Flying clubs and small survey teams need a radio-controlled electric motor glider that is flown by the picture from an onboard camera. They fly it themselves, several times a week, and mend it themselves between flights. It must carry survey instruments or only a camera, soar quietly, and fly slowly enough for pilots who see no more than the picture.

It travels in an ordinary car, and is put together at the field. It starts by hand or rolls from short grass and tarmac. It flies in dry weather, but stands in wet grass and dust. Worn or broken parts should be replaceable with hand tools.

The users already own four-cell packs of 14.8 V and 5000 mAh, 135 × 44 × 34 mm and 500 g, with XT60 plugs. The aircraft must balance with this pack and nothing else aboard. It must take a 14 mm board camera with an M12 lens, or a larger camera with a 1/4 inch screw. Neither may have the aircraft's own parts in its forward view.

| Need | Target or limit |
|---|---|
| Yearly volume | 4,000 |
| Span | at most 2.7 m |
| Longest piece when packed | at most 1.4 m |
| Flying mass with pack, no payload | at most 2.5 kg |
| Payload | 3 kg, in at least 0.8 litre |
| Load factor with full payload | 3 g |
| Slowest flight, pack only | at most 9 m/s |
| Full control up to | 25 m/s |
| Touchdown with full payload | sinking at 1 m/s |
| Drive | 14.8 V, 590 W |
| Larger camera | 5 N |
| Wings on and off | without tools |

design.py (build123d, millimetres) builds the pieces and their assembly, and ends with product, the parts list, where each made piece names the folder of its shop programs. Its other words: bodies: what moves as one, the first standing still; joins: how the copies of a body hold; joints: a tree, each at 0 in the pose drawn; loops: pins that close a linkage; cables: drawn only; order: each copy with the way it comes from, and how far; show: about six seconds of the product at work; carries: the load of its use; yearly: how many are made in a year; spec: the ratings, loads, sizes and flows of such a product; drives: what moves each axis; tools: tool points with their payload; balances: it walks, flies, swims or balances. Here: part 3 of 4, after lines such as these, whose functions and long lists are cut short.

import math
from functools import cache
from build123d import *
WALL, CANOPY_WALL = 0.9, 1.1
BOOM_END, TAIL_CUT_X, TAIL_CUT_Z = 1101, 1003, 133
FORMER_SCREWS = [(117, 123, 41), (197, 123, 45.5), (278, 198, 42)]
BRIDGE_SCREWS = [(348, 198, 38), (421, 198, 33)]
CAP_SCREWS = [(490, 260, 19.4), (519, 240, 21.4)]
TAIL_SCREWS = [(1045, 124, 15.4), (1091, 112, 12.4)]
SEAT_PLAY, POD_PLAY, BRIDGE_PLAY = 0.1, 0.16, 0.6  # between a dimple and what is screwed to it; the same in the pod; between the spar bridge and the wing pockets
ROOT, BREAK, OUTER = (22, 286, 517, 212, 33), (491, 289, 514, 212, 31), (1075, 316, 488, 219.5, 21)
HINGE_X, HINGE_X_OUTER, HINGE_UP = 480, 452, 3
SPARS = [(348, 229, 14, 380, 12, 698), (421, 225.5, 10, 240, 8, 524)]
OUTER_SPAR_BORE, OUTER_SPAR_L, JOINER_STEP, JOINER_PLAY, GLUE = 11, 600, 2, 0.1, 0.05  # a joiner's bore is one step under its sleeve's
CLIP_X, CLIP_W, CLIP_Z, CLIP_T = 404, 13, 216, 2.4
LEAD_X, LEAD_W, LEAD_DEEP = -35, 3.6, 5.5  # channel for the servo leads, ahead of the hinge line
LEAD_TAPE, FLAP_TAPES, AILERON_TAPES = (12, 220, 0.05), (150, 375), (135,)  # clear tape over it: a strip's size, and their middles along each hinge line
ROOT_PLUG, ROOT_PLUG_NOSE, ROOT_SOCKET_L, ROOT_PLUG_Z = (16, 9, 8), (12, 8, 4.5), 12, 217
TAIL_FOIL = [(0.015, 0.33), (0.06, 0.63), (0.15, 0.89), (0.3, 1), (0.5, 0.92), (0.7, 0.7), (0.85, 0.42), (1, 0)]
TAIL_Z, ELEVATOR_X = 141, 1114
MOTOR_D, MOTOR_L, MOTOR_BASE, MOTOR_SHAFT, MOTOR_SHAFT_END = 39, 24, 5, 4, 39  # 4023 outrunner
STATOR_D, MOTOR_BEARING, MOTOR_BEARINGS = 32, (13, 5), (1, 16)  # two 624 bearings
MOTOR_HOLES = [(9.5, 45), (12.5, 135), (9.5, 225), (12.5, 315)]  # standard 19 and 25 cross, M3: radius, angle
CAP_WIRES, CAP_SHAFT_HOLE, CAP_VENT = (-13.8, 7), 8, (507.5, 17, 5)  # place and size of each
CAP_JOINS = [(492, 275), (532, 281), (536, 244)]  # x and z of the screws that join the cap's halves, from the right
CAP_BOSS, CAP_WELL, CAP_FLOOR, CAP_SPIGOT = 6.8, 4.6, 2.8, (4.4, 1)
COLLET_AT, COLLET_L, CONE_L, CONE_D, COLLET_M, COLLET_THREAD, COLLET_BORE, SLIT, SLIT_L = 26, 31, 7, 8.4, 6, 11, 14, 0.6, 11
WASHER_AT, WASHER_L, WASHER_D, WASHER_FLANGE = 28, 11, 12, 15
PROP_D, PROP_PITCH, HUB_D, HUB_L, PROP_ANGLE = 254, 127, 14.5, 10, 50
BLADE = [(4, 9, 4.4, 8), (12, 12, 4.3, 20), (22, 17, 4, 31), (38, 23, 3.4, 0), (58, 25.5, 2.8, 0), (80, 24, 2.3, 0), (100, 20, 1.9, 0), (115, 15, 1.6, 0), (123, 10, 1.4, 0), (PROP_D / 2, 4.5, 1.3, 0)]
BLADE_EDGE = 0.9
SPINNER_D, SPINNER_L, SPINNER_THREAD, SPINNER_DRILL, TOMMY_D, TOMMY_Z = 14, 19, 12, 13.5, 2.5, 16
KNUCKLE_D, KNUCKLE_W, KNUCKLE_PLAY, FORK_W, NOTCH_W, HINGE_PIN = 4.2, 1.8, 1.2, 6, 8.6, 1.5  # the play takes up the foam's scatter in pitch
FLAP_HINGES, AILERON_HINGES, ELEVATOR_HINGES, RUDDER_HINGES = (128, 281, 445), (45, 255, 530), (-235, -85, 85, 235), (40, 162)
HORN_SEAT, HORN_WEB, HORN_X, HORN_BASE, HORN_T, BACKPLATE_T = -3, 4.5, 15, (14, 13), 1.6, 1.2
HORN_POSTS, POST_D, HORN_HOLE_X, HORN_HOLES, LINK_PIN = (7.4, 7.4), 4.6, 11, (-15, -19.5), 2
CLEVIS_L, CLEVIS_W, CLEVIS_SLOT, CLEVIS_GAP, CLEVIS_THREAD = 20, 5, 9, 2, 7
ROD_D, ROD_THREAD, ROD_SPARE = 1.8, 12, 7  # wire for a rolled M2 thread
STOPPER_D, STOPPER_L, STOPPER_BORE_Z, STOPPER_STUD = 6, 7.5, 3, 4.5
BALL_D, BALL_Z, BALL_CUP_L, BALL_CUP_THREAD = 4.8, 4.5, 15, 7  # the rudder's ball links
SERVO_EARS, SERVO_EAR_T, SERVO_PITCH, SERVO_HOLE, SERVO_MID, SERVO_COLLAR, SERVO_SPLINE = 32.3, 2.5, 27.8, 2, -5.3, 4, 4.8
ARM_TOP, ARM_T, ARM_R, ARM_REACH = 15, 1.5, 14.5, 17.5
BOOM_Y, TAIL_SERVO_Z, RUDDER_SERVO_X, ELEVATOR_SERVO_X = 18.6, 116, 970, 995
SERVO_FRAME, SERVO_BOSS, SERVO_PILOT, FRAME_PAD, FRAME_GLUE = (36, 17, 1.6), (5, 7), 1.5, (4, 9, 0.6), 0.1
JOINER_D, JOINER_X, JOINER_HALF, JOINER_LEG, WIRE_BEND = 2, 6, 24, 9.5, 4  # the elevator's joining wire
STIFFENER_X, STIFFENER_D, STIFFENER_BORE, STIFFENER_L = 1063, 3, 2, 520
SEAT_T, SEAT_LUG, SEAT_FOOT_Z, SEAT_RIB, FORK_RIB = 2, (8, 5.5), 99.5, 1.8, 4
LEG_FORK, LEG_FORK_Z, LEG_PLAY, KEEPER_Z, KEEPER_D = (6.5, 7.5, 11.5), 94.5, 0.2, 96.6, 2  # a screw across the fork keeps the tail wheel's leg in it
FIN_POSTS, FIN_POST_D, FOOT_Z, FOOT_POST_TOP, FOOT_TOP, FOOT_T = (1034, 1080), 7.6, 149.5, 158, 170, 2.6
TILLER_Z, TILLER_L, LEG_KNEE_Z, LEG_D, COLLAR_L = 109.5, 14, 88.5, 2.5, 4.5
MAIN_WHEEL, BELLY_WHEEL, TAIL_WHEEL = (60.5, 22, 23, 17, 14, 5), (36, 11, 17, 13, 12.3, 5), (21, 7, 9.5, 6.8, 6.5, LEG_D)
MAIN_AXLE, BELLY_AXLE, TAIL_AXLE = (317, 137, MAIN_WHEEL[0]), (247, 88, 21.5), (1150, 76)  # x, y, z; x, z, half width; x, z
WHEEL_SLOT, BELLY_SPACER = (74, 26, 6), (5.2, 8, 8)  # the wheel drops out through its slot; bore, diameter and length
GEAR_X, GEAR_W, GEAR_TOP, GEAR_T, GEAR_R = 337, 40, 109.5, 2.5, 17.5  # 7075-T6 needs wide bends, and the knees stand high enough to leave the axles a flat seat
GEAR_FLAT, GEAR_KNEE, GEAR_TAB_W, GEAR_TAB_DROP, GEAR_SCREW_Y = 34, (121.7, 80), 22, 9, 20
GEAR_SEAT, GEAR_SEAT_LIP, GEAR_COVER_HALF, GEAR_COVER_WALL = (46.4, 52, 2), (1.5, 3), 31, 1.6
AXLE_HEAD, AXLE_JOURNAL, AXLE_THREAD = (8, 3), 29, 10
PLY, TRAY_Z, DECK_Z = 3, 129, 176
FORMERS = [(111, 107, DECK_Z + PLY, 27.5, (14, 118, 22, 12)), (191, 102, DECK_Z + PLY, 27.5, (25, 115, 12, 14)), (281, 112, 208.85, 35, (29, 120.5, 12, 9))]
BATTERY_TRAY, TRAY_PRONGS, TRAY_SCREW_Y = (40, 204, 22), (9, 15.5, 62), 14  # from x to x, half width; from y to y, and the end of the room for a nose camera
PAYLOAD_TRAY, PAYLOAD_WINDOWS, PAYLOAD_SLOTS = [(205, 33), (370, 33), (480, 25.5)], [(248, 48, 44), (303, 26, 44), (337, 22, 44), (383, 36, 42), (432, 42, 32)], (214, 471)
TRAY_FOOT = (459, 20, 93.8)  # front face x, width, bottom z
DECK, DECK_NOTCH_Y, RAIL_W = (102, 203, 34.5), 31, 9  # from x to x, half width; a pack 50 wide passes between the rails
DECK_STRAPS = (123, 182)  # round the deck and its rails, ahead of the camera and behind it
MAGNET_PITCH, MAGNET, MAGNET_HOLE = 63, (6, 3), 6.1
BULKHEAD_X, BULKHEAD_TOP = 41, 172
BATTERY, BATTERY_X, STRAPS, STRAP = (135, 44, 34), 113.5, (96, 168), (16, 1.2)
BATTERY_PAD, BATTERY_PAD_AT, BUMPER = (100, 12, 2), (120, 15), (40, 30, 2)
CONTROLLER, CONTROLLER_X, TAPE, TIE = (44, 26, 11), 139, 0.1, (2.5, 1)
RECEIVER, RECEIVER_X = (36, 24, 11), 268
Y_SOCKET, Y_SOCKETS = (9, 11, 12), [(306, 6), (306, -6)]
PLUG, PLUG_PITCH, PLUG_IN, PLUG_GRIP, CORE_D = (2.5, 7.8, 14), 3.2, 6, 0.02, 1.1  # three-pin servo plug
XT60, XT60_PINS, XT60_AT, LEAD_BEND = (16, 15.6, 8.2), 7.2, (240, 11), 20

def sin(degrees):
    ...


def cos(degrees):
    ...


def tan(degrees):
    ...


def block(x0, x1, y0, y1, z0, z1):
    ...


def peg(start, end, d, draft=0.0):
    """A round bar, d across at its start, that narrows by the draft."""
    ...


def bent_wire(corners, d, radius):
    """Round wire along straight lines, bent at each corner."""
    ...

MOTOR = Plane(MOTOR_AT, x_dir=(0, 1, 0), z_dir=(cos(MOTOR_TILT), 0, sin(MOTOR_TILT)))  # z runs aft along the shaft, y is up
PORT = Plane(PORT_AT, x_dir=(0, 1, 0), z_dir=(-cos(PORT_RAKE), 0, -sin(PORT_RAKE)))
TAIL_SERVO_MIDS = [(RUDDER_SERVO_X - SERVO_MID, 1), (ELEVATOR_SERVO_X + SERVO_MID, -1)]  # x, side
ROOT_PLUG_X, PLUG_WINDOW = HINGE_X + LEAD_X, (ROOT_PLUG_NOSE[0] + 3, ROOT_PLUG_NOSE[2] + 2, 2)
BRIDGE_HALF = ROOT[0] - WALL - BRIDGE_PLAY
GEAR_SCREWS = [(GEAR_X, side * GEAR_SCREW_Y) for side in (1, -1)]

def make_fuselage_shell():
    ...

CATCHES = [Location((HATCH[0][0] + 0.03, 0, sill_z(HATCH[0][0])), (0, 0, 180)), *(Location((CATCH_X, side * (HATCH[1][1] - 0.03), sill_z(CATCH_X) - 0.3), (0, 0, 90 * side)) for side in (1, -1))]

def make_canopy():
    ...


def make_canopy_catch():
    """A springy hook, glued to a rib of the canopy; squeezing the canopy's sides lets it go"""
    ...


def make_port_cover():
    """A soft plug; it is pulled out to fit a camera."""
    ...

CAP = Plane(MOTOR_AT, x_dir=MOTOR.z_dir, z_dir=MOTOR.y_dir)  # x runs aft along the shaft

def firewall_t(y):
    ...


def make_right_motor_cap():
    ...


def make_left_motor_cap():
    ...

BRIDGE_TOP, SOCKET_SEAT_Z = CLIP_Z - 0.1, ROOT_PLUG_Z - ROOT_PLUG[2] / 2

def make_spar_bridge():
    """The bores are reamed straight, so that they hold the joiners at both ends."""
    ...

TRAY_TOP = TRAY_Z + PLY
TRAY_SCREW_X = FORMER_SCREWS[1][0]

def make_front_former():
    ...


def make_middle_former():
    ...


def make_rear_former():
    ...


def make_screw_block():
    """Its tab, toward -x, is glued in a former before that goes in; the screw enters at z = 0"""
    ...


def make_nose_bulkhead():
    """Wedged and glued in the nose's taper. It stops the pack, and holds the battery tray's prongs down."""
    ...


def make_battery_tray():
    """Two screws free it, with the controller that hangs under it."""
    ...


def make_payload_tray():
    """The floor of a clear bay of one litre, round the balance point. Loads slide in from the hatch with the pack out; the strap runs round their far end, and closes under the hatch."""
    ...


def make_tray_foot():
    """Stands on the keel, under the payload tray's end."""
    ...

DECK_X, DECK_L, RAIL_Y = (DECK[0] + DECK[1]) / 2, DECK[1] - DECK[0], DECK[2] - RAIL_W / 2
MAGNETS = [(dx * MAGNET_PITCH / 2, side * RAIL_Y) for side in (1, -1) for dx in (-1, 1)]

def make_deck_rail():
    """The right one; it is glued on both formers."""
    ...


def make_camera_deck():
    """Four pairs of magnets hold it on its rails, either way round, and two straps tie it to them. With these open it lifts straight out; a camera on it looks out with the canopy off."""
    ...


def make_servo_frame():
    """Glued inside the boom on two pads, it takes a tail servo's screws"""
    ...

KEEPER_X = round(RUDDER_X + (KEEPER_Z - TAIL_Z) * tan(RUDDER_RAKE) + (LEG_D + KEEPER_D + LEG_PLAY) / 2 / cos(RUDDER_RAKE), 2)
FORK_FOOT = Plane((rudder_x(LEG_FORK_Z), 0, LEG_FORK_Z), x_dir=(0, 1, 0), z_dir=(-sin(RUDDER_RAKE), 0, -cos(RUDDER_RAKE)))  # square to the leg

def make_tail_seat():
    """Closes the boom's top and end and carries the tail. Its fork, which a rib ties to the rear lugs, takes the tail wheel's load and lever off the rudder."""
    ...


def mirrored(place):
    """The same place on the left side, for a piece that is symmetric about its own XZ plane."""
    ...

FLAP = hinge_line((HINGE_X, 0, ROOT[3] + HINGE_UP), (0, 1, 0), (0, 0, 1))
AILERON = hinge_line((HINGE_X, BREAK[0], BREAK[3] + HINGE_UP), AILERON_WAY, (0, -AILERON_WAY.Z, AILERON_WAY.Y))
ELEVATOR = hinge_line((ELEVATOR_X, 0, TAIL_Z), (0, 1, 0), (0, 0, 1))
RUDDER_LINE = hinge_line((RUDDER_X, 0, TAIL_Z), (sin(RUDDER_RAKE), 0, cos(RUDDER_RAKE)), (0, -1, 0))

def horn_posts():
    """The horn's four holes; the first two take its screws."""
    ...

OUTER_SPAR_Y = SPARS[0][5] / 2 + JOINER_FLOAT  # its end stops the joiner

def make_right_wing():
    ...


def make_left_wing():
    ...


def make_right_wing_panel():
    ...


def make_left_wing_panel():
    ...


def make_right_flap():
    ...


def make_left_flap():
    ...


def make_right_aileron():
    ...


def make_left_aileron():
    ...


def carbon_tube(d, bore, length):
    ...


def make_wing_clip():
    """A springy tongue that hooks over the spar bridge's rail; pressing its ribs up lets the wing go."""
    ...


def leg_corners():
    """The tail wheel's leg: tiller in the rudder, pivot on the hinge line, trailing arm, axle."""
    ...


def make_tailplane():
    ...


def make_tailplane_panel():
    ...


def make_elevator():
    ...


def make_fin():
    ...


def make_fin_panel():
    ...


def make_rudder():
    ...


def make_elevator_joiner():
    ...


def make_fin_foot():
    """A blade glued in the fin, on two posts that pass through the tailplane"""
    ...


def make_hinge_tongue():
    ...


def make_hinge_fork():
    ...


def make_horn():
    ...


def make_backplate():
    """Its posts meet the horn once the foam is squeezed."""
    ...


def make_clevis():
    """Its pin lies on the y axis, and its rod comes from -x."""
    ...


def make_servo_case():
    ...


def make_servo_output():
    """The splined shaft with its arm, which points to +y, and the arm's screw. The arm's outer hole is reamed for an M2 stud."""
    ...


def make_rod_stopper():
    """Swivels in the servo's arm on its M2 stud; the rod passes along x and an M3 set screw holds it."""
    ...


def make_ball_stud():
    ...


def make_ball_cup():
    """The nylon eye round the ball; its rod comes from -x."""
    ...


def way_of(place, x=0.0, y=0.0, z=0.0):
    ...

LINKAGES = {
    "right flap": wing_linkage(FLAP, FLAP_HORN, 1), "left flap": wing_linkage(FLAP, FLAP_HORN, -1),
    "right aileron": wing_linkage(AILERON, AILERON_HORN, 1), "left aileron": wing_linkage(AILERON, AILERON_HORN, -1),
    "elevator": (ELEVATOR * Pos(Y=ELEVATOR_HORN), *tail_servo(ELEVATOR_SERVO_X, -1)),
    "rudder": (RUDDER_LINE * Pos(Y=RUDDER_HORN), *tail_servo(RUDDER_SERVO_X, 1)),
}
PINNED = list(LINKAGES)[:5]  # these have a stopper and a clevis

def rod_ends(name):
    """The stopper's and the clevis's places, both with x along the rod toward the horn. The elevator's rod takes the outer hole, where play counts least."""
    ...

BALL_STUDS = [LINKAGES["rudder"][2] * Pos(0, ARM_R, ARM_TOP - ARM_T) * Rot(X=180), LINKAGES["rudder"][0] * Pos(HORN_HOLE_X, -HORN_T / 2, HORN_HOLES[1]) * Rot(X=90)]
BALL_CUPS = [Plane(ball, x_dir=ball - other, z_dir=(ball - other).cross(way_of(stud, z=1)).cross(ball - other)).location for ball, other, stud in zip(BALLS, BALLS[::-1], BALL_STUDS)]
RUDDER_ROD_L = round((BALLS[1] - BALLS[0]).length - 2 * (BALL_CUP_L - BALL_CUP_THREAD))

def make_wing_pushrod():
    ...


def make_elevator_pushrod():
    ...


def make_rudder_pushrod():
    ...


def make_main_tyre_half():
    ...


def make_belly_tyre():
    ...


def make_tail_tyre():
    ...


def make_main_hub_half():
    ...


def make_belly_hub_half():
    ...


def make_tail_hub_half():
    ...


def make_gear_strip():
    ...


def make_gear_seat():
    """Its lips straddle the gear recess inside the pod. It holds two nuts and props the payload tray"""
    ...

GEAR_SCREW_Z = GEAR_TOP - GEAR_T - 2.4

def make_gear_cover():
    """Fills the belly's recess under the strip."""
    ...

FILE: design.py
def make_main_axle():
    """Its M4 end points to -z, from the shoulder at z = 0."""
    head_d, head_l = AXLE_HEAD
    with BuildPart() as axle:
        add([peg((0, 0, -AXLE_THREAD), (0, 0, 0), 4), peg((0, 0, 0), (0, 0, AXLE_JOURNAL), MAIN_WHEEL[5]), peg((0, 0, AXLE_JOURNAL), (0, 0, AXLE_JOURNAL + head_l), head_d)])
        with BuildSketch(Plane.XY.offset(AXLE_JOURNAL + head_l)):
            RegularPolygon(3 / 2, 6, major_radius=False)
        extrude(amount=-2, mode=Mode.SUBTRACT)
    return axle.part


BELLY_AXLE_L, AXLE_TAPPED, AXLE_DRILLED = 2 * BELLY_AXLE[2], 9, 11


def make_belly_axle():
    """It passes through both cheeks of the fairing, and slides out when either screw is undone"""
    with BuildPart() as axle:
        Cylinder(BELLY_WHEEL[5] / 2, BELLY_AXLE_L)
        for end in (BELLY_AXLE_L / 2, -BELLY_AXLE_L / 2):
            add([peg((0, 0, end), (0, 0, end - math.copysign(depth, end)), d) for d, depth in ((3, AXLE_TAPPED), (2.5, AXLE_DRILLED))], mode=Mode.SUBTRACT)
    return axle.part


def make_tail_leg():
    with BuildPart() as leg:
        add(bent_wire(leg_corners(), LEG_D, WIRE_BEND))
    return leg.part


def make_wheel_collar():
    with BuildPart() as collar:
        Cylinder(4, COLLAR_L)
        Hole(LEG_D / 2 + 0.025)
        add(peg((0, 0, 0), (4, 0, 0), 3), mode=Mode.SUBTRACT)
    return collar.part


# ================================================================ Drive
def make_motor_base():
    """The mounting plate with the tube that carries bearings and stator."""
    outer, width = MOTOR_BEARING
    with BuildPart() as base:
        Cylinder(MOTOR_D / 2 - 0.5, MOTOR_BASE, align=(Align.CENTER, Align.CENTER, Align.MIN))
        Cylinder(outer / 2 + 1, MOTOR_BEARINGS[1] + width, align=(Align.CENTER, Align.CENTER, Align.MIN))
        add([peg((0, 0, 0), (0, 0, MOTOR_L), 9), peg((0, 0, 0), (0, 0, MOTOR_BEARINGS[0] + width), outer), peg((0, 0, MOTOR_BEARINGS[1]), (0, 0, MOTOR_L), outer)], mode=Mode.SUBTRACT)
        with BuildSketch():
            with Locations(*[(r * cos(a), r * sin(a)) for r, a in MOTOR_HOLES]):
                Circle(3 / 2)
            with PolarLocations(-CAP_WIRES[0], 4):
                Circle(CAP_WIRES[1] / 2)
        extrude(amount=MOTOR_BASE, mode=Mode.SUBTRACT)
    return base.part


def make_motor_stator():
    with BuildPart() as stator:
        with BuildSketch(Plane.XY.offset(MOTOR_BASE + 2)):
            Circle(STATOR_D / 2)
            Circle(MOTOR_BEARING[0] / 2 + 1, mode=Mode.SUBTRACT)
            with PolarLocations(STATOR_D / 2 - 2, 12):
                Rectangle(9, 1.3, mode=Mode.SUBTRACT)  # between the twelve coils
        extrude(amount=MOTOR_L - MOTOR_BASE - 6)
    return stator.part


def make_motor_bearing():
    with BuildPart() as bearing:
        Cylinder(MOTOR_BEARING[0] / 2, MOTOR_BEARING[1], align=(Align.CENTER, Align.CENTER, Align.MIN))
        Hole(MOTOR_SHAFT / 2 + 0.02)
    return bearing.part


def make_motor_bell():
    """The bell with its magnets, the shaft and its circlip."""
    with BuildPart() as bell:
        add(peg((0, 0, MOTOR_BASE + 0.5), (0, 0, MOTOR_L), MOTOR_D))
        chamfer(bell.edges().group_by(Axis.Z)[-1], 2)
        add(peg((0, 0, 0), (0, 0, MOTOR_L - 2.2), STATOR_D + 0.6), mode=Mode.SUBTRACT)
        with BuildSketch(Plane.XY.offset(MOTOR_L)):
            with PolarLocations(11.5, 6):
                Circle(3.4)
        extrude(amount=-3, mode=Mode.SUBTRACT)
        add([peg((0, 0, -1), (0, 0, MOTOR_SHAFT_END), MOTOR_SHAFT), peg((0, 0, 0.3), (0, 0, MOTOR_BEARINGS[0] - 0.1), 7), peg((0, 0, MOTOR_L - 2.9), (0, 0, MOTOR_L + 1), 9)])
    return bell.part


def make_collet():
    """The cone is slit crosswise; the nut draws it into the drive washer, and it grips the shaft."""
    m = COLLET_M / 2
    with BuildPart() as collet:
        with BuildSketch(Plane.XZ):
            Polygon((MOTOR_SHAFT / 2, 0), (CONE_D / 2, 0), (m, CONE_L), (m, COLLET_L - 0.6), (m - 0.6, COLLET_L), (0, COLLET_L), (0, COLLET_BORE + MOTOR_SHAFT / 2 / tan(70)), (MOTOR_SHAFT / 2, COLLET_BORE), align=None)
        revolve(axis=Axis.Z)
        add([block(-6, 6, -SLIT / 2, SLIT / 2, 0, SLIT_L), block(-SLIT / 2, SLIT / 2, -6, 6, 0, SLIT_L)], mode=Mode.SUBTRACT)
    return collet.part


CONE_SLOPE = (CONE_D - COLLET_M) / 2 / CONE_L
WASHER_BORE, WASHER_MOUTH = COLLET_M + 0.2, CONE_D - 2 * CONE_SLOPE * (WASHER_AT - COLLET_AT)
WASHER_CONE = (WASHER_MOUTH - WASHER_BORE) / 2 / CONE_SLOPE
# Its outside, from the motor's end: radius, z
WASHER_OUTLINE = [(WASHER_D / 2 - 0.5, 0), (WASHER_D / 2, 0.5), (WASHER_D / 2, WASHER_L - 4.5), (WASHER_FLANGE / 2, WASHER_L - 3), (WASHER_FLANGE / 2, WASHER_L)]


def make_drive_washer():
    with BuildPart() as washer:
        with BuildSketch(Plane.XZ):
            Polygon((WASHER_MOUTH / 2, 0), *WASHER_OUTLINE, (WASHER_BORE / 2, WASHER_L), (WASHER_BORE / 2, WASHER_CONE), align=None)
        revolve(axis=Axis.Z)
    return washer.part


SPINNER_TIP, SPINNER_SKIRT = 1.8, 4
SPINNER_ARC = ((SPINNER_L - SPINNER_SKIRT) ** 2 + (SPINNER_D / 2 - SPINNER_TIP) ** 2) / (SPINNER_D - 2 * SPINNER_TIP)


def make_spinner_nut():
    """Tightened by a bar through its cross hole."""
    with BuildPart() as nut:
        with BuildSketch(Plane.XZ):
            with BuildLine():
                Polyline((SPINNER_TIP, SPINNER_L), (0, SPINNER_L), (0, SPINNER_DRILL + 2.5 / tan(70)), (2.5, SPINNER_DRILL), (2.5, SPINNER_THREAD), (COLLET_M / 2, SPINNER_THREAD), (COLLET_M / 2, 0), (SPINNER_D / 2, 0), (SPINNER_D / 2, SPINNER_SKIRT))
                RadiusArc((SPINNER_D / 2, SPINNER_SKIRT), (SPINNER_TIP, SPINNER_L), -SPINNER_ARC)
            make_face()
        revolve(axis=Axis.Z)
        add(peg((-SPINNER_D, 0, TOMMY_Z), (SPINNER_D, 0, TOMMY_Z), TOMMY_D), mode=Mode.SUBTRACT)
    return nut.part


def blade_plane(r, angle):
    """A section's frame, at radius r along +y: x runs from its leading to its trailing edge."""
    angle = angle or math.degrees(math.atan(PROP_PITCH / (2 * math.pi * r)))
    return Plane((0, r, 0), x_dir=(cos(angle), 0, sin(angle)), z_dir=(0, 1, 0))


def blade_sections():
    sections = []
    for r, chord, thick, angle in BLADE:
        side = [((u - 0.45) * chord, v * (thick - BLADE_EDGE * u), BLADE_EDGE * u / 2) for u, v in TAIL_FOIL]
        points = [*((x, 0.7 * h + e) for x, h, e in side[::-1]), (-0.45 * chord, 0), *((x, -0.3 * h - e) for x, h, e in side)]
        knots = [math.sqrt(u) for u, _ in TAIL_FOIL]
        curve = Edge.make_spline(points, parameters=[*(-k for k in knots[::-1]), 0, *knots])
        sections.append(blade_plane(r, angle) * Wire([curve, Edge.make_line(points[-1], points[0])]))
    return sections


def make_propeller():
    blade = Solid.make_loft(blade_sections())
    with BuildPart() as propeller:
        add([peg((0, 0, 0), (0, 0, side * HUB_L / 2), HUB_D, 1) for side in (1, -1)])
        add([blade, blade.rotate(Axis.Z, 180)])
        Hole(COLLET_M / 2 + 0.05)
    return propeller.part


# ================================================================ Electrics, as they are sold
def soft_box(size, radius):
    with BuildPart() as unit:
        Box(*size, align=(Align.CENTER, Align.CENTER, Align.MIN))
        fillet(unit.edges().filter_by(Axis.X), radius)
    return unit.part


def make_battery():
    return soft_box(BATTERY, 2)


def band(inside, width, t):
    """A closed loop round the x axis."""
    with BuildPart() as loop:
        with BuildSketch(Plane.YZ):
            RectangleRounded(inside[0] + 2 * t, inside[1] + 2 * t, t + 0.1)
            RectangleRounded(*inside, 0.1, mode=Mode.SUBTRACT)
        extrude(amount=width / 2, both=True)
    return loop.part


STRAPPED, TIED = BATTERY[2] + BATTERY_PAD[2] + PLY, CONTROLLER[2] + TAPE + PLY


def make_battery_strap():
    return band((BATTERY[1], STRAPPED), *STRAP)


def make_deck_strap():
    """Ties the camera deck to both rails."""
    return band((2 * DECK[2], 2 * PLY), *STRAP)


def make_controller_tie():
    return band((CONTROLLER[1], TIED), *TIE)


def make_battery_pad():
    """Hook tape on the tray, and loop tape on the pack."""
    with BuildPart() as pad:
        Box(*BATTERY_PAD, align=(Align.CENTER, Align.CENTER, Align.MIN))
    return pad.part


def make_battery_bumper():
    """Lies between the pack and the nose bulkhead."""
    with BuildPart() as pad:
        Box(*BUMPER, align=(Align.CENTER, Align.CENTER, Align.MIN))
    return pad.part


def make_lead_tape():
    """Keeps the servo leads in their channel under the wing."""
    with BuildPart() as strip:
        Box(*LEAD_TAPE, align=(Align.CENTER, Align.CENTER, Align.MAX))
    return strip.part


def make_payload_strap():
    (width, t), (front, rear) = STRAP, PAYLOAD_SLOTS
    x0, x1 = front + PLY / 2, rear - PLY / 2
    with BuildPart() as strap:
        with BuildSketch(Plane.XZ):
            Polygon((x0 - t, PLY + t), (x0 - t, -t), (x0 + 6, -t), (x0 + 6, 0), (x0, 0), (x0, PLY), (x1, PLY), (x1, 0), (x1 - 6, 0), (x1 - 6, -t), (x1 + t, -t), (x1 + t, PLY + t), align=None)
        extrude(amount=width / 2, both=True)
    return strap.part


def make_speed_controller():
    """A board with its heat plate and two capacitors, in shrink sleeve."""
    length, _, height = CONTROLLER
    with BuildPart() as unit:
        add(soft_box(CONTROLLER, 2))
        add([peg((length / 2 - 1, y, height / 2), (length / 2 + 12, y, height / 2), 8) for y in (-4.5, 4.5)])
    return unit.part


def plug_row(count, x=0.0):
    return [x + (k - (count - 1) / 2) * PLUG_PITCH for k in range(count)]


RECEIVER_PLUGS = plug_row(6, -7)


def socket_box(size, plugs):
    """A case with a row of keyed wells for servo plugs."""
    with BuildPart() as case:
        add(soft_box(size, 0.5))
        with Locations(*[(x, 0, size[2] - PLUG_IN) for x in plugs]):
            add(servo_plug_body(PLUG_GRIP), mode=Mode.SUBTRACT)
    return case.part


def make_receiver():
    return socket_box(RECEIVER, RECEIVER_PLUGS)


def make_y_lead_socket():
    return socket_box(Y_SOCKET, plug_row(2))


def servo_plug_body(under=0.0):
    with BuildPart() as plug:
        Box(PLUG[0] - under, PLUG[1] - under, PLUG[2], align=(Align.CENTER, Align.CENTER, Align.MIN))
        chamfer(plug.edges().filter_by(Axis.Z).group_by(Axis.X)[-1], 0.6)  # its key
    return plug.part


def make_servo_plug():
    return servo_plug_body()


def root_plug_nose(under):
    """It points to -y; bevels along its upper edges key it."""
    width, length, height = ROOT_PLUG_NOSE
    with BuildPart() as nose:
        Box(width - under, length, height - under, align=(Align.CENTER, Align.MAX, Align.CENTER))
        chamfer(nose.edges().filter_by(Axis.Y).group_by(Axis.Z)[-1], 1)
    return nose.part


def make_root_plug():
    with BuildPart() as plug:
        add(root_plug_nose(0))
        chamfer(plug.faces().sort_by(Axis.Y)[0].edges(), 0.6)
        Box(*ROOT_PLUG, align=(Align.CENTER, Align.MIN, Align.CENTER))
    return plug.part


def make_root_socket():
    with BuildPart() as socket:
        Box(ROOT_PLUG[0], ROOT_SOCKET_L, ROOT_PLUG[2], align=(Align.CENTER, Align.MAX, Align.CENTER))
        add(root_plug_nose(PLUG_GRIP), mode=Mode.SUBTRACT)
        chamfer(socket.faces().sort_by(Axis.Y)[-1].inner_wires()[0].edges(), 0.5)
    return socket.part


def xt60_section(shrink):
    with BuildSketch(Plane.YZ) as section:
        Rectangle(XT60[1] - 2 * shrink, XT60[2] - 2 * shrink)
        chamfer(section.vertices().group_by(Axis.X)[0], 2.6 - shrink / 2)  # its key, on the minus side
    return section.sketch


def make_xt60_socket():
    with BuildPart() as socket:
        extrude(xt60_section(0), amount=XT60[0], dir=(1, 0, 0))
        extrude(xt60_section(1 + PLUG_GRIP / 2), amount=XT60[0] / 2, dir=(1, 0, 0), mode=Mode.SUBTRACT)
    return socket.part


def make_xt60_plug():
    with BuildPart() as plug:
        extrude(xt60_section(0), amount=XT60[0] / 2, dir=(-1, 0, 0))
        extrude(xt60_section(1), amount=XT60[0] / 2, dir=(1, 0, 0))
    return plug.part


# ================================================================ Standard parts
def screw(d, length, head_d, head_h, socket=0.0, point=False):
    """The head stands on z = 0. It has a hexagon socket of that size, or a cross recess."""
    tip = 0.8 * d if point else 0.12 * d
    with BuildPart() as part:
        with BuildSketch(Plane.XZ):
            Polygon((0, -length), (0.2 if point else d / 2 - tip, -length), (d / 2, tip - length), (d / 2, 0), (head_d / 2, 0), (head_d / 2, 0.5 * head_h), (0.34 * head_d, head_h), (0, head_h), align=None)
        revolve(axis=Axis.Z)
        with BuildSketch(Plane.XY.offset(head_h)):
            if socket:
                RegularPolygon(socket / 2, 6, major_radius=False)
            else:
                Rectangle(d, 0.22 * d)
                Rectangle(0.22 * d, d)
        extrude(amount=-0.55 * head_h, mode=Mode.SUBTRACT)
    return part.part


def set_screw():
    """ISO 4026 M3x3."""
    with BuildPart() as part:
        Cylinder(1.5, 3, align=(Align.CENTER, Align.CENTER, Align.MAX))
        chamfer(part.edges().group_by(Axis.Z)[0], 0.36)
        with BuildSketch():
            RegularPolygon(1.5 / 2, 6, major_radius=False)
        extrude(amount=-1.2, mode=Mode.SUBTRACT)
    return part.part


def nut(d, flats, height, collar=0.0):
    with BuildPart() as part:
        with BuildSketch():
            RegularPolygon(flats / 2, 6, major_radius=False)
        extrude(amount=height)
        if collar:
            add(peg((0, 0, height), (0, 0, height + collar), 0.94 * flats, 15))
        Hole(d / 2)
    return part.part


def ring(bore, d, z0, z1):
    with BuildPart() as part:
        add(peg((0, 0, z0), (0, 0, z1), d))
        Hole(bore / 2)
    return part.part


def rivet(d, grip):
    """As set, from z = 0 down, with a round head at each end."""
    head_r, head_h = 0.87 * d, 0.6 * d
    with BuildPart() as part:
        with BuildSketch(Plane.XZ):
            with BuildLine():
                TangentArc((0, head_h), (head_r, 0), tangent=(1, 0))
                Polyline((head_r, 0), (d / 2, 0), (d / 2, -grip), (head_r, -grip))
                TangentArc((0, -grip - head_h), (head_r, -grip), tangent=(1, 0))
                Line((0, -grip - head_h), (0, head_h))
            make_face()
        revolve(axis=Axis.Z)
    return part.part


def disc(d, height):
    with BuildPart() as part:
        Cylinder(d / 2, height, align=(Align.CENTER, Align.CENTER, Align.MIN))
        chamfer(part.edges().filter_by(GeomType.CIRCLE), 0.15)
    return part.part


# ================================================================ Where the copies lie; right before left
SIDES = (1, -1)
FLIP, HALF_TURNS = Rot(X=180), (Location(), Rot(Z=180))


def on_flank(x, y, z, side):
    """A place on the right or left side, with z pointing outward."""
    return Plane((x, side * y, z), x_dir=(1, 0, 0), z_dir=(0, side, 0)).location


def on_flanks(screws, deeper=0.0):
    return [on_flank(x, y - deeper, z, side) for x, z, y in screws for side in SIDES]


def rivet_in(place, grip):
    return place * Pos(Y=-grip / 2) * Rot(X=90)


def crosswise(x):
    """The place of a plywood piece that stands across the pod."""
    return Plane((x, 0, 0), x_dir=(0, 1, 0), z_dir=(1, 0, 0)).location


BLOCK_PLACES = [place * HALF_TURNS[k > 3] for k, place in enumerate(on_flanks(FORMER_SCREWS, WALL + POD_PLAY))] + [Pos(TRAY_SCREW_X, side * TRAY_SCREW_Y, TRAY_Z) for side in SIDES]
BLOCKS_OF = [(1, 2), (3, 4, 7, 8), (5, 6)]  # each former's
MAGNET_PLACES = [Pos(DECK_X + x, y, DECK_Z) for x, y in MAGNETS]
CONTROLLER_PLACE = Plane((CONTROLLER_X, 0, TRAY_Z - TAPE), x_dir=(0, -1, 0), z_dir=(0, 0, -1)).location
PACK_Z = TRAY_TOP + BATTERY_PAD[2]
LONG_SCREWS, SHORT_SCREWS = on_flanks(FORMER_SCREWS + BRIDGE_SCREWS), on_flanks(CAP_SCREWS + TAIL_SCREWS)
HINGE_LINES = {"right flap": (FLAP, FLAP_HINGES), "left flap": (FLAP, FLAP_HINGES), "right aileron": (AILERON, AILERON_HINGES), "left aileron": (AILERON, AILERON_HINGES), "elevator": (ELEVATOR, ELEVATOR_HINGES), "rudder": (RUDDER_LINE, RUDDER_HINGES)}
HINGES = [(name, mirrored(line * Pos(Y=y)) if "left" in name else line * Pos(Y=y)) for name, (line, places) in HINGE_LINES.items() for y in places]
HORNS, SERVOS, ARMS = zip(*LINKAGES.values())
STOPPERS, CLEVISES = zip(*(rod_ends(name) for name in PINNED))
RODS = [clevis * Pos(X=CLEVIS_THREAD - CLEVIS_L) * Rot(Z=180) for clevis in CLEVISES]
M2_NUT, M2_LOCK_NUT, M4_LOCK_NUT, M3_WAVE_WASHER, M4_WASHER = (2, 4, 1.6), (2, 4, 1.6, 0.6), (4, 7, 3.2, 1.8), (3.2, 7, 0, 0.5), (4.3, 9, 0, 0.8)
M3_WASHER, THRUST_WASHER = (3.2, 7, 0, 0.5), (2.7, 6, 0, 0.5)
LINK_NUTS = [stopper * Pos(Z=-ARM_T - 0.4) * FLIP for stopper in STOPPERS] + [stud * Pos(Z=-t) * FLIP for stud, t in zip(BALL_STUDS, (ARM_T, HORN_T))]
WHEELS = {"right wheel": on_flank(*MAIN_AXLE, 1), "left wheel": on_flank(*MAIN_AXLE, -1), "belly wheel": on_flank(BELLY_AXLE[0], 0, BELLY_AXLE[1], 1), "tail wheel": on_flank(TAIL_AXLE[0], 0, TAIL_AXLE[1], 1)}
MAIN_WHEELS = [WHEELS["right wheel"], WHEELS["left wheel"]]
GEAR_TABS = [on_flank(MAIN_AXLE[0], GEAR_KNEE[0], MAIN_AXLE[2], side) for side in SIDES]
COLLARS = [WHEELS["tail wheel"] * Pos(Z=side * (TAIL_WHEEL[4] + 0.2 + COLLAR_L / 2)) for side in SIDES]
KEEPER = [on_flank(KEEPER_X, LEG_FORK[1] / 2, KEEPER_Z, side) for side in SIDES]
MOTOR_SCREWS = [MOTOR.location * Pos(r * cos(a), r * sin(a), -firewall_t(r * cos(a)) - 0.01) * FLIP for r, a in MOTOR_HOLES]
ROTOR = MOTOR.location * Rot(Z=PROP_ANGLE)
PLUGS = [Pos(RECEIVER_X + x, 0, BRIDGE_TOP + RECEIVER[2] - PLUG_IN) for x in RECEIVER_PLUGS] + [Pos(x + dx, y, BRIDGE_TOP + Y_SOCKET[2] - PLUG_IN) for x, y in Y_SOCKETS for dx in plug_row(2)]
XT60_PLACE = Pos(*XT60_AT, BRIDGE_TOP + XT60[2] / 2) * Rot(Z=-90)  # the plug stands out over the shelf's edge, free for a finger and thumb
ROOTS = [Pos(ROOT_PLUG_X, 0, ROOT_PLUG_Z) * turn for turn in HALF_TURNS]
BELLY_ENDS = on_flanks([BELLY_AXLE])
TAPES = [line * Pos(LEAD_X, y, -HINGE_UP) for line, places in ((FLAP, FLAP_TAPES), (AILERON, AILERON_TAPES)) for y in places]  # on the right wing


def along_span(x, z, y, side=1):
    """A tube's place, from y outward."""
    return on_flank(x, y, z, side)


if __name__ == "__main__":
    catch, screw_block, rail, servo_frame, strap, pad = make_canopy_catch(), make_screw_block(), make_deck_rail(), make_servo_frame(), make_battery_strap(), make_battery_pad()
    y_socket, plug, root_plug, root_socket = make_y_lead_socket(), make_servo_plug(), make_root_plug(), make_root_socket()
    fork, tongue, horn, backplate, clevis, wing_rod = make_hinge_fork(), make_hinge_tongue(), make_horn(), make_backplate(), make_clevis(), make_wing_pushrod()
    servo_case, servo_output, stopper, ball_stud, ball_cup = make_servo_case(), make_servo_output(), make_rod_stopper(), make_ball_stud(), make_ball_cup()
    clip, bearing, collar, tape, deck_strap = make_wing_clip(), make_motor_bearing(), make_wheel_collar(), make_lead_tape(), make_deck_strap()
    main_tyre, main_hub, belly_hub, tail_hub, axle = make_main_tyre_half(), make_main_hub_half(), make_belly_hub_half(), make_tail_hub_half(), make_main_axle()
    front_sleeve, rear_sleeve = (carbon_tube(d, bore, length) for _, _, d, length, bore, _ in SPARS)
    front_joiner, rear_joiner = (carbon_tube(bore - JOINER_PLAY, bore - JOINER_STEP, length) for *_, bore, length in SPARS)
    outer_spar = carbon_tube(SPARS[0][4] - JOINER_PLAY, OUTER_SPAR_BORE, OUTER_SPAR_L)
    spacer, belly_washer = ring(*BELLY_SPACER[:2], -BELLY_SPACER[2], 0), ring(*M3_WASHER)
    long_screw, short_screw, servo_screw = screw(2.2, 9.5, 4.2, 1.83, point=True), screw(2.2, 6.5, 4.2, 1.83, point=True), screw(1.9, 9.5, 3.6, 1.58, point=True)
    motor_screw, tail_screw, gear_screw, axle_screw, grub = screw(3, 8, 5.5, 3, socket=2.5), screw(3, 8, 5.6, 2.4), screw(4, 14, 8, 3.1), screw(3, 8, 5.7, 1.65, socket=2), set_screw()
    link_nut, lock_nut, wave_washer, washer, insert = nut(*M2_LOCK_NUT), nut(*M4_LOCK_NUT), ring(*M3_WAVE_WASHER), ring(*M4_WASHER), ring(3, 4, -4, 0)
    hinge_pin, clevis_pin, magnet, jam_nut = rivet(HINGE_PIN, FORK_W), rivet(LINK_PIN, CLEVIS_W), disc(*MAGNET), nut(*M2_NUT)
    assembly = Compound(children=[
        Location() * make_fuselage_shell(),  # Fuselage shell-1
        Location() * make_canopy(),  # Canopy-1
        *[place * catch for place in CATCHES],  # Canopy catch
        PORT.location * make_port_cover(),  # Port cover-1
        CAP.location * make_right_motor_cap(),  # Right motor cap-1
        CAP.location * make_left_motor_cap(),  # Left motor cap-1
        *[on_flank(x, CAP_FLOOR, z, 1) * long_screw for x, z in CAP_JOINS],  # Cap screw
        Location() * make_spar_bridge(),  # Spar bridge-1
        crosswise(BULKHEAD_X) * make_nose_bulkhead(),  # Nose bulkhead-1
        crosswise(BULKHEAD_X + PLY) * Pos(Y=PACK_Z + BATTERY[2] / 2) * make_battery_bumper(),  # Battery bumper-1
        crosswise(FORMERS[0][0]) * make_front_former(),  # Front former-1
        crosswise(FORMERS[1][0]) * make_middle_former(),  # Middle former-1
        crosswise(FORMERS[2][0]) * make_rear_former(),  # Rear former-1
        Pos(Z=TRAY_Z) * make_battery_tray(),  # Battery tray-1
        *[place * Pos(Z=PLY) * long_screw for place in BLOCK_PLACES[6:]],  # Tray screw
        Pos(Z=TRAY_Z) * make_payload_tray(),  # Payload tray-1
        crosswise(TRAY_FOOT[0]) * make_tray_foot(),  # Tray foot-1
        Pos(Z=TRAY_Z) * make_payload_strap(),  # Payload strap-1
        *[Pos(DECK_X, 0, DECK_Z - PLY) * turn * rail for turn in HALF_TURNS],  # Deck rail
        Pos(DECK_X, 0, DECK_Z) * make_camera_deck(),  # Camera deck-1
        *[Pos(x, 0, DECK_Z) * deck_strap for x in DECK_STRAPS],  # Deck strap
        *[place * screw_block for place in BLOCK_PLACES],  # Screw block
        *[place * long_screw for place in LONG_SCREWS],  # Long flank screw
        *[place * short_screw for place in SHORT_SCREWS],  # Short flank screw
        *[place * Pos(Z=-MAGNET[1]) * magnet for place in MAGNET_PLACES],  # Rail magnet
        *[place * magnet for place in MAGNET_PLACES],  # Deck magnet
        Location() * make_right_wing(),  # Right wing-1
        Location() * make_left_wing(),  # Left wing-1
        Location() * make_right_wing_panel(),  # Right wing panel-1
        Location() * make_left_wing_panel(),  # Left wing panel-1
        FLAP * make_right_flap(),  # Right flap-1
        mirrored(FLAP) * make_left_flap(),  # Left flap-1
        AILERON * make_right_aileron(),  # Right aileron-1
        mirrored(AILERON) * make_left_aileron(),  # Left aileron-1
        *[along_span(*SPARS[0][:2], ROOT[0], side) * front_sleeve for side in SIDES],  # Front spar
        *[along_span(*SPARS[1][:2], ROOT[0], side) * rear_sleeve for side in SIDES],  # Rear spar
        *[along_span(*SPARS[0][:2], OUTER_SPAR_Y, side) * outer_spar for side in SIDES],  # Outer spar
        along_span(*SPARS[0][:2], -SPARS[0][5] / 2) * front_joiner,  # Front joiner-1
        along_span(*SPARS[1][:2], -SPARS[1][5] / 2) * rear_joiner,  # Rear joiner-1
        *[Pos(CLIP_X, 0, CLIP_Z) * turn * clip for turn in HALF_TURNS],  # Wing clip

        *[place * Pos(Y=ROOT[0]) * root_plug for place in ROOTS],  # Root plug
        *[place * Pos(Y=BRIDGE_HALF) * root_socket for place in ROOTS],  # Root socket
        *[place * tape for place in (*TAPES, *map(mirrored, TAPES))],  # Lead tape
        Location() * make_tail_seat(),  # Tail seat-1
        Location() * make_tailplane(),  # Tailplane-1
        Location() * make_tailplane_panel(),  # Tailplane panel-1
        along_span(STIFFENER_X, TAIL_Z, -STIFFENER_L / 2) * carbon_tube(STIFFENER_D, STIFFENER_BORE, STIFFENER_L),  # Tailplane stiffener-1
        ELEVATOR * make_elevator(),  # Elevator-1
        ELEVATOR * make_elevator_joiner(),  # Elevator joiner-1
        Location() * make_fin(),  # Fin-1
        Location() * make_fin_panel(),  # Fin panel-1
        Location() * make_fin_foot(),  # Fin foot-1
        *[Pos(x, 0, TAIL_CUT_Z + SEAT_T) * FLIP * insert for x in FIN_POSTS],  # Fin insert
        *[Pos(x, 0, TAIL_CUT_Z) * FLIP * tail_screw for x in FIN_POSTS],  # Tail screw
        Location() * make_rudder(),  # Rudder-1
        *[place * fork for _, place in HINGES],  # Hinge fork
        *[place * tongue for _, place in HINGES],  # Hinge tongue
        *[rivet_in(place, FORK_W) * hinge_pin for _, place in HINGES],  # Hinge pin
        *[place * horn for place in HORNS],  # Horn
        *[place * backplate for place in HORNS],  # Backplate
        *[place * Pos(x, y, HORN_SEAT - HORN_T) * FLIP * short_screw for place in HORNS for x, y in horn_posts()[:2]],  # Horn screw
        *[place * servo_case for place in SERVOS],  # Servo case
        *[place * servo_output for place in ARMS],  # Servo output
        *[on_flank(x, BOOM_Y - WALL - FRAME_GLUE, TAIL_SERVO_Z, side) * FLIP * servo_frame for x, side in TAIL_SERVO_MIDS[::-1]],  # Servo frame
        *[place * Pos(SERVO_MID + k * SERVO_PITCH / 2, 0, SERVO_EAR_T) * servo_screw for place in SERVOS[4:] for k in SIDES],  # Servo screw
        *[place * stopper for place in STOPPERS],  # Rod stopper
        *[place * Pos(Z=STOPPER_BORE_Z + ROD_D / 2 + 3) * grub for place in STOPPERS],  # Stopper screw
        *[place * link_nut for place in LINK_NUTS],  # Link nut
        *[place * wing_rod for place in RODS[:4]],  # Wing pushrod
        RODS[4] * make_elevator_pushrod(),  # Elevator pushrod-1
        *[place * clevis for place in CLEVISES],  # Clevis
        *[rivet_in(place, CLEVIS_W) * clevis_pin for place in CLEVISES],  # Clevis pin
        *[place * ball_stud for place in BALL_STUDS],  # Link ball
        *[place * ball_cup for place in BALL_CUPS],  # Link eye
        *[place * Pos(X=-BALL_CUP_L) * Rot(Y=-90) * jam_nut for place in BALL_CUPS],  # Jam nut
        BALL_CUPS[0] * Pos(X=BALL_CUP_THREAD - BALL_CUP_L) * Rot(Z=180) * make_rudder_pushrod(),  # Rudder pushrod-1
        Location() * make_gear_strip(),  # Gear strip-1
        Location() * make_gear_cover(),  # Gear cover-1
        Pos(GEAR_X, 0, GEAR_TOP + WALL) * make_gear_seat(),  # Gear seat-1
        *[Pos(x, y, GEAR_TOP + WALL + GEAR_SEAT[2]) * lock_nut for x, y in GEAR_SCREWS],  # Gear nut
        *[Pos(x, y, GEAR_SCREW_Z) * FLIP * gear_screw for x, y in GEAR_SCREWS],  # Gear screw
        *[place * washer for place in GEAR_TABS],  # Axle washer
        *[place * Pos(Z=M4_WASHER[3]) * axle for place in GEAR_TABS],  # Main axle
        *[place * Pos(Z=-GEAR_T) * FLIP * lock_nut for place in GEAR_TABS],  # Axle nut
        *[place * turn * main_tyre for place in MAIN_WHEELS for turn in (Location(), FLIP)],  # Main tyre half
        *[place * turn * main_hub for place in MAIN_WHEELS for turn in (Location(), FLIP)],  # Main hub half
        WHEELS["belly wheel"] * make_belly_tyre(),  # Belly tyre-1
        *[WHEELS["belly wheel"] * turn * belly_hub for turn in (Location(), FLIP)],  # Belly hub half
        WHEELS["belly wheel"] * make_belly_axle(),  # Belly axle-1
        *[place * Pos(Z=-WALL - GLUE) * spacer for place in BELLY_ENDS],  # Belly spacer
        *[place * belly_washer for place in BELLY_ENDS],  # Belly washer
        *[place * Pos(Z=M3_WASHER[3]) * axle_screw for place in BELLY_ENDS],  # Belly axle screw
        Location() * make_tail_leg(),  # Tail leg-1
        FORK_FOOT.location * Pos(Z=GLUE) * ring(*THRUST_WASHER),  # Thrust washer-1
        KEEPER[1] * screw(KEEPER_D, 10, 4, 1.6),  # Keeper screw-1
        KEEPER[0] * link_nut,  # Keeper nut-1
        WHEELS["tail wheel"] * make_tail_tyre(),  # Tail tyre-1
        *[WHEELS["tail wheel"] * turn * tail_hub for turn in (Location(), FLIP)],  # Tail hub half
        *[place * collar for place in COLLARS],  # Wheel collar
        *[place * Rot(Y=90) * Pos(Z=LEG_D / 2 + 3) * grub for place in COLLARS],  # Collar screw
        MOTOR.location * make_motor_base(),  # Motor base-1
        MOTOR.location * make_motor_stator(),  # Motor stator-1
        *[MOTOR.location * Pos(Z=z) * bearing for z in MOTOR_BEARINGS],  # Motor bearing
        ROTOR * make_motor_bell(),  # Motor bell-1
        *[place * wave_washer for place in MOTOR_SCREWS],  # Motor washer
        *[place * Pos(Z=M3_WAVE_WASHER[3]) * motor_screw for place in MOTOR_SCREWS],  # Motor screw
        ROTOR * Pos(Z=COLLET_AT) * make_collet(),  # Collet-1
        ROTOR * Pos(Z=WASHER_AT) * make_drive_washer(),  # Drive washer-1
        ROTOR * Pos(Z=WASHER_AT + WASHER_L + HUB_L / 2) * make_propeller(),  # Propeller-1
        ROTOR * Pos(Z=WASHER_AT + WASHER_L + HUB_L) * make_spinner_nut(),  # Spinner nut-1
        Pos(BATTERY_X, 0, PACK_Z) * make_battery(),  # Battery-1
        *[Pos(BATTERY_PAD_AT[0], side * BATTERY_PAD_AT[1], TRAY_TOP) * pad for side in SIDES],  # Battery pad
        *[Pos(x, 0, TRAY_Z + STRAPPED / 2) * strap for x in STRAPS],  # Battery strap
        CONTROLLER_PLACE * make_speed_controller(),  # Speed controller-1
        Pos(CONTROLLER_X, 0, TRAY_TOP - TIED / 2) * Rot(Z=90) * make_controller_tie(),  # Controller tie-1
        Pos(RECEIVER_X, 0, BRIDGE_TOP) * make_receiver(),  # Receiver-1
        Pos(*Y_SOCKETS[0], BRIDGE_TOP) * y_socket,  # Flap Y-lead-1
        Pos(*Y_SOCKETS[1], BRIDGE_TOP) * y_socket,  # Aileron Y-lead-1
        *[place * plug for place in PLUGS],  # Servo plug
        XT60_PLACE * make_xt60_socket(),  # Power socket-1
        XT60_PLACE * make_xt60_plug(),  # Battery plug-1
    ])


# ================================================================ The product
def copies(piece, *numbers):
    return [f"{piece}-{k}" for k in numbers]


def thread(male, d, pitch, start, end):
    return {"male": male, "d": d, "pitch": pitch, "from": list(start), "to": list(end)}


def xyz(vector):
    return [round(v, 4) for v in Vector(vector)]


def put(names, way=None, travel=30, **more):
    return {"put": [names] if isinstance(names, str) else names, **({"from": xyz(way), "travel": travel} if way is not None else {}), **more}


def group(name, *steps_):
    return {"group": name, "steps": list(steps_)}


def screwed(piece, places, *numbers):
    return [put(f"{piece}-{k}", way_of(places[k - 1], z=1)) for k in numbers]


UP, DOWN, AFT, RIGHT, LEFT = (0, 0, 1), (0, 0, -1), (1, 0, 0), (0, 1, 0), (0, -1, 0)
WHITE, BLACK, GREY, CARBON = "white plastic", "black plastic", "#b9bab5 plastic", "#1c1c1e plastic"
SERVO = "hobby servo micro 9 g, plastic gears, 5 V, 0.15 N m, lead cut to length"
OUTRUNNER, BALL_LINK = "brushless outrunner motor 4023, 1050 rpm/V, 14.8 V, 40 A, 50 A for 30 s", "ball link M2 with 4.8 ball"
SERVO_TORQUE, SERVO_SPEED, BATTERY_GRAMS = 0.15, 500, 500
MOTOR_TORQUE, MOTOR_PEAK, MOTOR_RPM = 0.36, 0.44, 13000  # at 40 A; at 50 A, standing with a fresh pack; with its propeller
# Trailing edge down, or to the right. Both aileron servos turn alike on their Y-lead, and the horn gives 16 down for 20 up
THROWS = {"flap": [0, 35], "aileron": [-20, 16], "elevator": [-20, 20], "rudder": [-25, 25]}
# Degrees of the servo for one of the surface: the least within the throw, and the mean. A servo bears a third of its stall torque steadily
LEVERAGE = {"flap": (0.95, 1.2), "aileron": (0.75, 0.97), "elevator": (1.05, 1.35), "rudder": (1.1, 1.43)}
MOTOR_PARTS = ["Motor base-1", "Motor stator-1", *copies("Motor bearing", 1, 2), "Motor bell-1"]
WHEEL_PARTS = {"right wheel": [*copies("Main tyre half", 1, 2), *copies("Main hub half", 1, 2)], "left wheel": [*copies("Main tyre half", 3, 4), *copies("Main hub half", 3, 4)],
               "belly wheel": ["Belly tyre-1", *copies("Belly hub half", 1, 2)], "tail wheel": ["Tail tyre-1", *copies("Tail hub half", 1, 2)]}
NUMBER = {name: k for k, name in enumerate(LINKAGES, 1)}
SURFACE = {name: f"{name.capitalize()}-1" for name in LINKAGES}
CARRIER = dict(zip(LINKAGES, ["Right wing-1", "Left wing-1", "Right wing-1", "Left wing-1", "Tailplane-1", "Fin-1"]))
PUSHROD = dict(zip(PINNED, [*copies("Wing pushrod", 1, 2, 3, 4), "Elevator pushrod-1"]))
HINGES_OF = {name: [k for k, (owner, _) in enumerate(HINGES, 1) if owner == name] for name in LINKAGES}
TAPES_OF = {side: copies("Lead tape", *range(k * len(TAPES) + 1, (k + 1) * len(TAPES) + 1)) for k, side in enumerate(("right", "left"))}

# Made pieces, by material and finish
MADE = [
    ("foam", WHITE, ["Right wing", "Left wing", "Right wing panel", "Left wing panel", "Right flap", "Left flap", "Right aileron", "Left aileron", "Tailplane", "Tailplane panel", "Elevator", "Fin", "Fin panel", "Rudder"]),
    ("foam", "#232323 plastic", ["Main tyre half", "Belly tyre", "Tail tyre"]),
    ("ABS", BLACK, ["Canopy"]),
    ("ABS", WHITE, ["Fuselage shell", "Gear cover", "Servo frame", "Screw block"]),
    ("TPE", WHITE, ["Port cover"]),
    ("ABS", GREY, ["Main hub half", "Belly hub half", "Tail hub half"]),
    ("PA6", BLACK, ["Canopy catch"]),
    ("PA6", WHITE, ["Spar bridge", "Wing clip", "Tail seat", "Fin foot", "Gear seat", "Hinge fork", "Hinge tongue", "Horn", "Backplate", "Clevis"]),
    ("PA6-GF30", WHITE, ["Right motor cap", "Left motor cap"]),
    ("PA6-GF30", "#3a3a3c plastic", ["Propeller"]),
    ("plywood", "birch", ["Nose bulkhead", "Front former", "Middle former", "Rear former", "Battery tray", "Payload tray", "Tray foot", "Deck rail", "Camera deck"]),
    ("aluminium 7075-T6", "aluminium", ["Gear strip"]),
    ("aluminium 6061-T6", "aluminium", ["Collet", "Drive washer", "Spinner nut", "Belly axle"]),
    ("bolt steel 23MnB4", "zinc steel", ["Main axle"]),
    ("spring steel", "steel", ["Elevator joiner", "Tail leg"]),
    ("stainless steel 420", "stainless steel", ["Wing pushrod", "Elevator pushrod", "Rudder pushrod"]),
]
# Bought units: sold as, material, finish, grams
UNITS = {
    "Front spar": ("carbon tube 14 x 12 x 380, roll-wrapped", "carbon fibre", CARBON, 23),
    "Rear spar": ("carbon tube 10 x 8 x 240, roll-wrapped", "carbon fibre", CARBON, 10),
    "Outer spar": ("carbon tube 11.9 x 11 x 600, roll-wrapped and ground", "carbon fibre", CARBON, 15),
    "Front joiner": ("carbon tube 11.9 x 10 x 698, roll-wrapped and ground", "carbon fibre", CARBON, 35),
    "Rear joiner": ("carbon tube 7.9 x 6 x 524, roll-wrapped and ground", "carbon fibre", CARBON, 16.5),
    "Tailplane stiffener": ("carbon tube 3 x 2 x 520", "carbon fibre", CARBON, 3.1),
    "Servo case": (SERVO, "ABS", BLACK, 8.3),
    "Servo output": (SERVO, "PA6", WHITE, 0.7),
    "Rod stopper": ("linkage stopper for 1.8 wire, M2 stud", "brass", "nickel", 1.5),
    "Link ball": (BALL_LINK, "brass", "brass", 0.7),
    "Link eye": (BALL_LINK, "PA6", BLACK, 0.3),
    "Wheel collar": ("wheel collar 2.5 x 8, M3", "aluminium", "aluminium", 0.6),
    "Belly spacer": ("nylon spacer 5.2 x 8 x 8", "PA6", WHITE, 0.3),
    "Motor base": (OUTRUNNER, "aluminium", "aluminium", 14),
    "Motor stator": (OUTRUNNER, "copper", "copper", 42),
    "Motor bearing": (OUTRUNNER, "steel", "steel", 3),
    "Motor bell": (OUTRUNNER, "steel", "#6b6b6d paint", 36),
    "Battery": ("lithium polymer pack 4S 14.8 V 5000 mAh 30C, with balance lead", "lithium polymer", "#2a4f9e plastic", BATTERY_GRAMS),
    "Battery strap": ("hook-and-loop strap 16 x 200", "fabric", "black fabric", 2),
    "Battery pad": ("self-adhesive hook-and-loop tape 12 x 100", "fabric", "black fabric", 0.8),
    "Battery bumper": ("self-adhesive sponge rubber pad 40 x 30 x 2", "foam", "black rubber", 0.4),
    "Payload strap": ("hook-and-loop strap 16 x 700", "fabric", "black fabric", 5),
    "Deck strap": ("hook-and-loop strap 16 x 220", "fabric", "black fabric", 2.2),
    "Lead tape": ("clear self-adhesive tape 12 x 220", "PET", "clear", 0.2),
    "Controller tie": ("nylon cable tie 2.5 x 100", "PA6", BLACK, 0.3),
    "Speed controller": ("brushless speed controller 40 A, 55 A for 30 s, 2-4S, with 5 V 5 A regulator on two leads, current limit, low-voltage and thermal cut-off", "FR4", BLACK, 38),
    "Receiver": ("receiver 2.4 GHz, 5 channels and a supply port, with gyro, 5 V", "ABS", BLACK, 9),
    "Root plug": ("wing connector plug, 6 pins, 3 A", "PA6", BLACK, 1.5),
    "Root socket": ("wing connector socket, 6 pins, 3 A, with two servo leads", "PA6", BLACK, 2.5),
    "Flap Y-lead": ("servo Y-lead, twin socket, one side reversed, 3 A", "PA6", BLACK, 3),  # the flap servos are mirror images
    "Aileron Y-lead": ("servo Y-lead, twin socket, 3 A", "PA6", BLACK, 2),
    "Servo plug": ("servo plug, 3 pins, 3 A", "PA6", BLACK, 0.4),
    "Power socket": ("XT60 socket 60 A", "PA6", "yellow plastic", 3.5),
    "Battery plug": ("XT60 plug 60 A", "PA6", "yellow plastic", 3.5),
}
STANDARD = {
    "TAPPING 2.2x9.5": ["Long flank screw", "Cap screw", "Tray screw"], "TAPPING 2.2x6.5": ["Short flank screw", "Horn screw"], "TAPPING 1.9x9.5": ["Servo screw"],
    "RIVET 1.5x6": ["Hinge pin"], "RIVET 2x5": ["Clevis pin"], "MAGNET 6x3": ["Rail magnet", "Deck magnet"], "ISO7089 M3": ["Belly washer"], "ISO7089 M2.5": ["Thrust washer"],
    "ISO7045 M2x10": ["Keeper screw"], "ISO10511 M2": ["Link nut", "Keeper nut"], "ISO4032 M2": ["Jam nut"],
    "ISO4026 M3x3": ["Stopper screw", "Collar screw"], "ISO7380 M3x8": ["Belly axle screw"],  # these go in with thread-lock
    "INSERT M3x4": ["Fin insert"], "ISO7045 M3x8": ["Tail screw"], "ISO4762 M3x8": ["Motor screw"], "DIN137 M3": ["Motor washer"],
    "ISO7045 M4x14": ["Gear screw"], "ISO7089 M4": ["Axle washer"], "ISO10511 M4": ["Gear nut", "Axle nut"],
}
# A rod can't turn in its clevis, as the stopper clamps it; the rudder's rod is locked by a nut against each eye
ROD_END = thread(True, 2, 0.4, (0, 0, 0), (ROD_THREAD, 0, 0))
THREADS = {
    "Wing pushrod": [ROD_END], "Elevator pushrod": [ROD_END], "Rudder pushrod": [ROD_END, thread(True, 2, 0.4, (RUDDER_ROD_L, 0, 0), (RUDDER_ROD_L - ROD_THREAD, 0, 0))],
    "Clevis": [thread(False, 2, 0.4, (-CLEVIS_L, 0, 0), (-CLEVIS_L + CLEVIS_THREAD + 1, 0, 0))],
    "Belly axle": [thread(False, 3, 0.5, (0, 0, side * BELLY_AXLE_L / 2), (0, 0, side * (BELLY_AXLE_L / 2 - AXLE_TAPPED))) for side in SIDES],
    "Collet": [thread(True, COLLET_M, 1, (0, 0, COLLET_L - COLLET_THREAD), (0, 0, COLLET_L))],
    "Spinner nut": [thread(False, COLLET_M, 1, (0, 0, 0), (0, 0, SPINNER_THREAD))],
    "Rod stopper": [thread(True, 2, 0.4, (0, 0, -ARM_T - 0.4), (0, 0, -STOPPER_STUD)), thread(False, 3, 0.5, (0, 0, STOPPER_L), (0, 0, STOPPER_BORE_Z))],
    "Link ball": [thread(True, 2, 0.4, (0, 0, 0), (0, 0, -4))],
    "Link eye": [thread(False, 2, 0.4, (-BALL_CUP_L, 0, 0), (-BALL_CUP_L + BALL_CUP_THREAD + 1, 0, 0))],
    "Wheel collar": [thread(False, 3, 0.5, (4, 0, 0), (LEG_D / 2, 0, 0))],
    "Motor base": [thread(False, 3, 0.5, (r * cos(a), r * sin(a), 0), (r * cos(a), r * sin(a), MOTOR_BASE)) for r, a in MOTOR_HOLES],
}
PIECES = {name: {"folder": name.lower().replace(" ", "_"), "material": material, "finish": finish} for material, finish, names in MADE for name in names}
PIECES |= {name: dict(zip(("bought", "material", "finish", "grams"), unit)) for name, unit in UNITS.items()}
PIECES |= {name: {"bought": size} for size, names in STANDARD.items() for name in names}
for name in ("Battery strap", "Payload strap", "Deck strap", "Controller tie"):
    PIECES[name]["flexible"] = True
for name, threads in THREADS.items():
    PIECES[name]["threads"] = threads

BODIES = {"airframe": ["Fuselage shell-1"], "propeller": ["Motor bell-1", "Collet-1", "Drive washer-1", "Propeller-1", "Spinner nut-1"], **WHEEL_PARTS}
for name, k in NUMBER.items():
    BODIES[name] = [SURFACE[name], f"Horn-{k}", f"Backplate-{k}", *copies("Horn screw", 2 * k - 1, 2 * k), *copies("Hinge tongue", *HINGES_OF[name])]
    BODIES[f"{name} arm"] = [f"Servo output-{k}"]
    BODIES[f"{name} rod"] = [PUSHROD[name], *(f"{piece}-{k}" for piece in ("Rod stopper", "Stopper screw", "Link nut", "Clevis", "Clevis pin"))] if name in PINNED else ["Rudder pushrod-1", *copies("Link eye", 1, 2), *copies("Jam nut", 1, 2)]
BODIES["elevator"] += ["Elevator joiner-1"]
BODIES["rudder"] += ["Tail leg-1", "Thrust washer-1", *copies("Wheel collar", 1, 2), *copies("Collar screw", 1, 2), "Link ball-2", "Link nut-7"]
BODIES["rudder arm"] += ["Link ball-1", "Link nut-6"]

FORMER_NAMES = ["Front former-1", "Middle former-1", "Rear former-1"]
ON_SHELF = ["Receiver-1", "Flap Y-lead-1", "Aileron Y-lead-1"]
JOINS = [
    *([f"Canopy catch-{k}", other, how] for k in (1, 2, 3) for other, how in (("Canopy-1", "glue"), ("Fuselage shell-1", "snap"))),
    ["Port cover-1", "Fuselage shell-1", "snap"], ["Battery bumper-1", "Nose bulkhead-1", "glue"],
    *([name, "Fuselage shell-1", "glue"] for name in ("Nose bulkhead-1", "Gear seat-1", *copies("Servo frame", 1, 2), *copies("Belly spacer", 1, 2))),
    *([name, former_, "glue"] for former_, blocks in zip(FORMER_NAMES, BLOCKS_OF) for name in copies("Screw block", *blocks)),
    *([f"Deck rail-{k}", former_, "glue"] for k in (1, 2) for former_ in FORMER_NAMES[:2]),
    *(join for k in range(1, len(MAGNETS) + 1) for join in ([f"Rail magnet-{k}", f"Deck rail-{(k + 1) // 2}", "glue"], [f"Deck magnet-{k}", "Camera deck-1", "glue"], [f"Deck magnet-{k}", f"Rail magnet-{k}", "magnet"])),
    *(["Payload tray-1", name, "glue"] for name in (*FORMER_NAMES[1:], "Gear seat-1", "Tray foot-1")),
    *([name, "Spar bridge-1", "glue"] for name in ("Power socket-1", *copies("Root socket", 1, 2))),
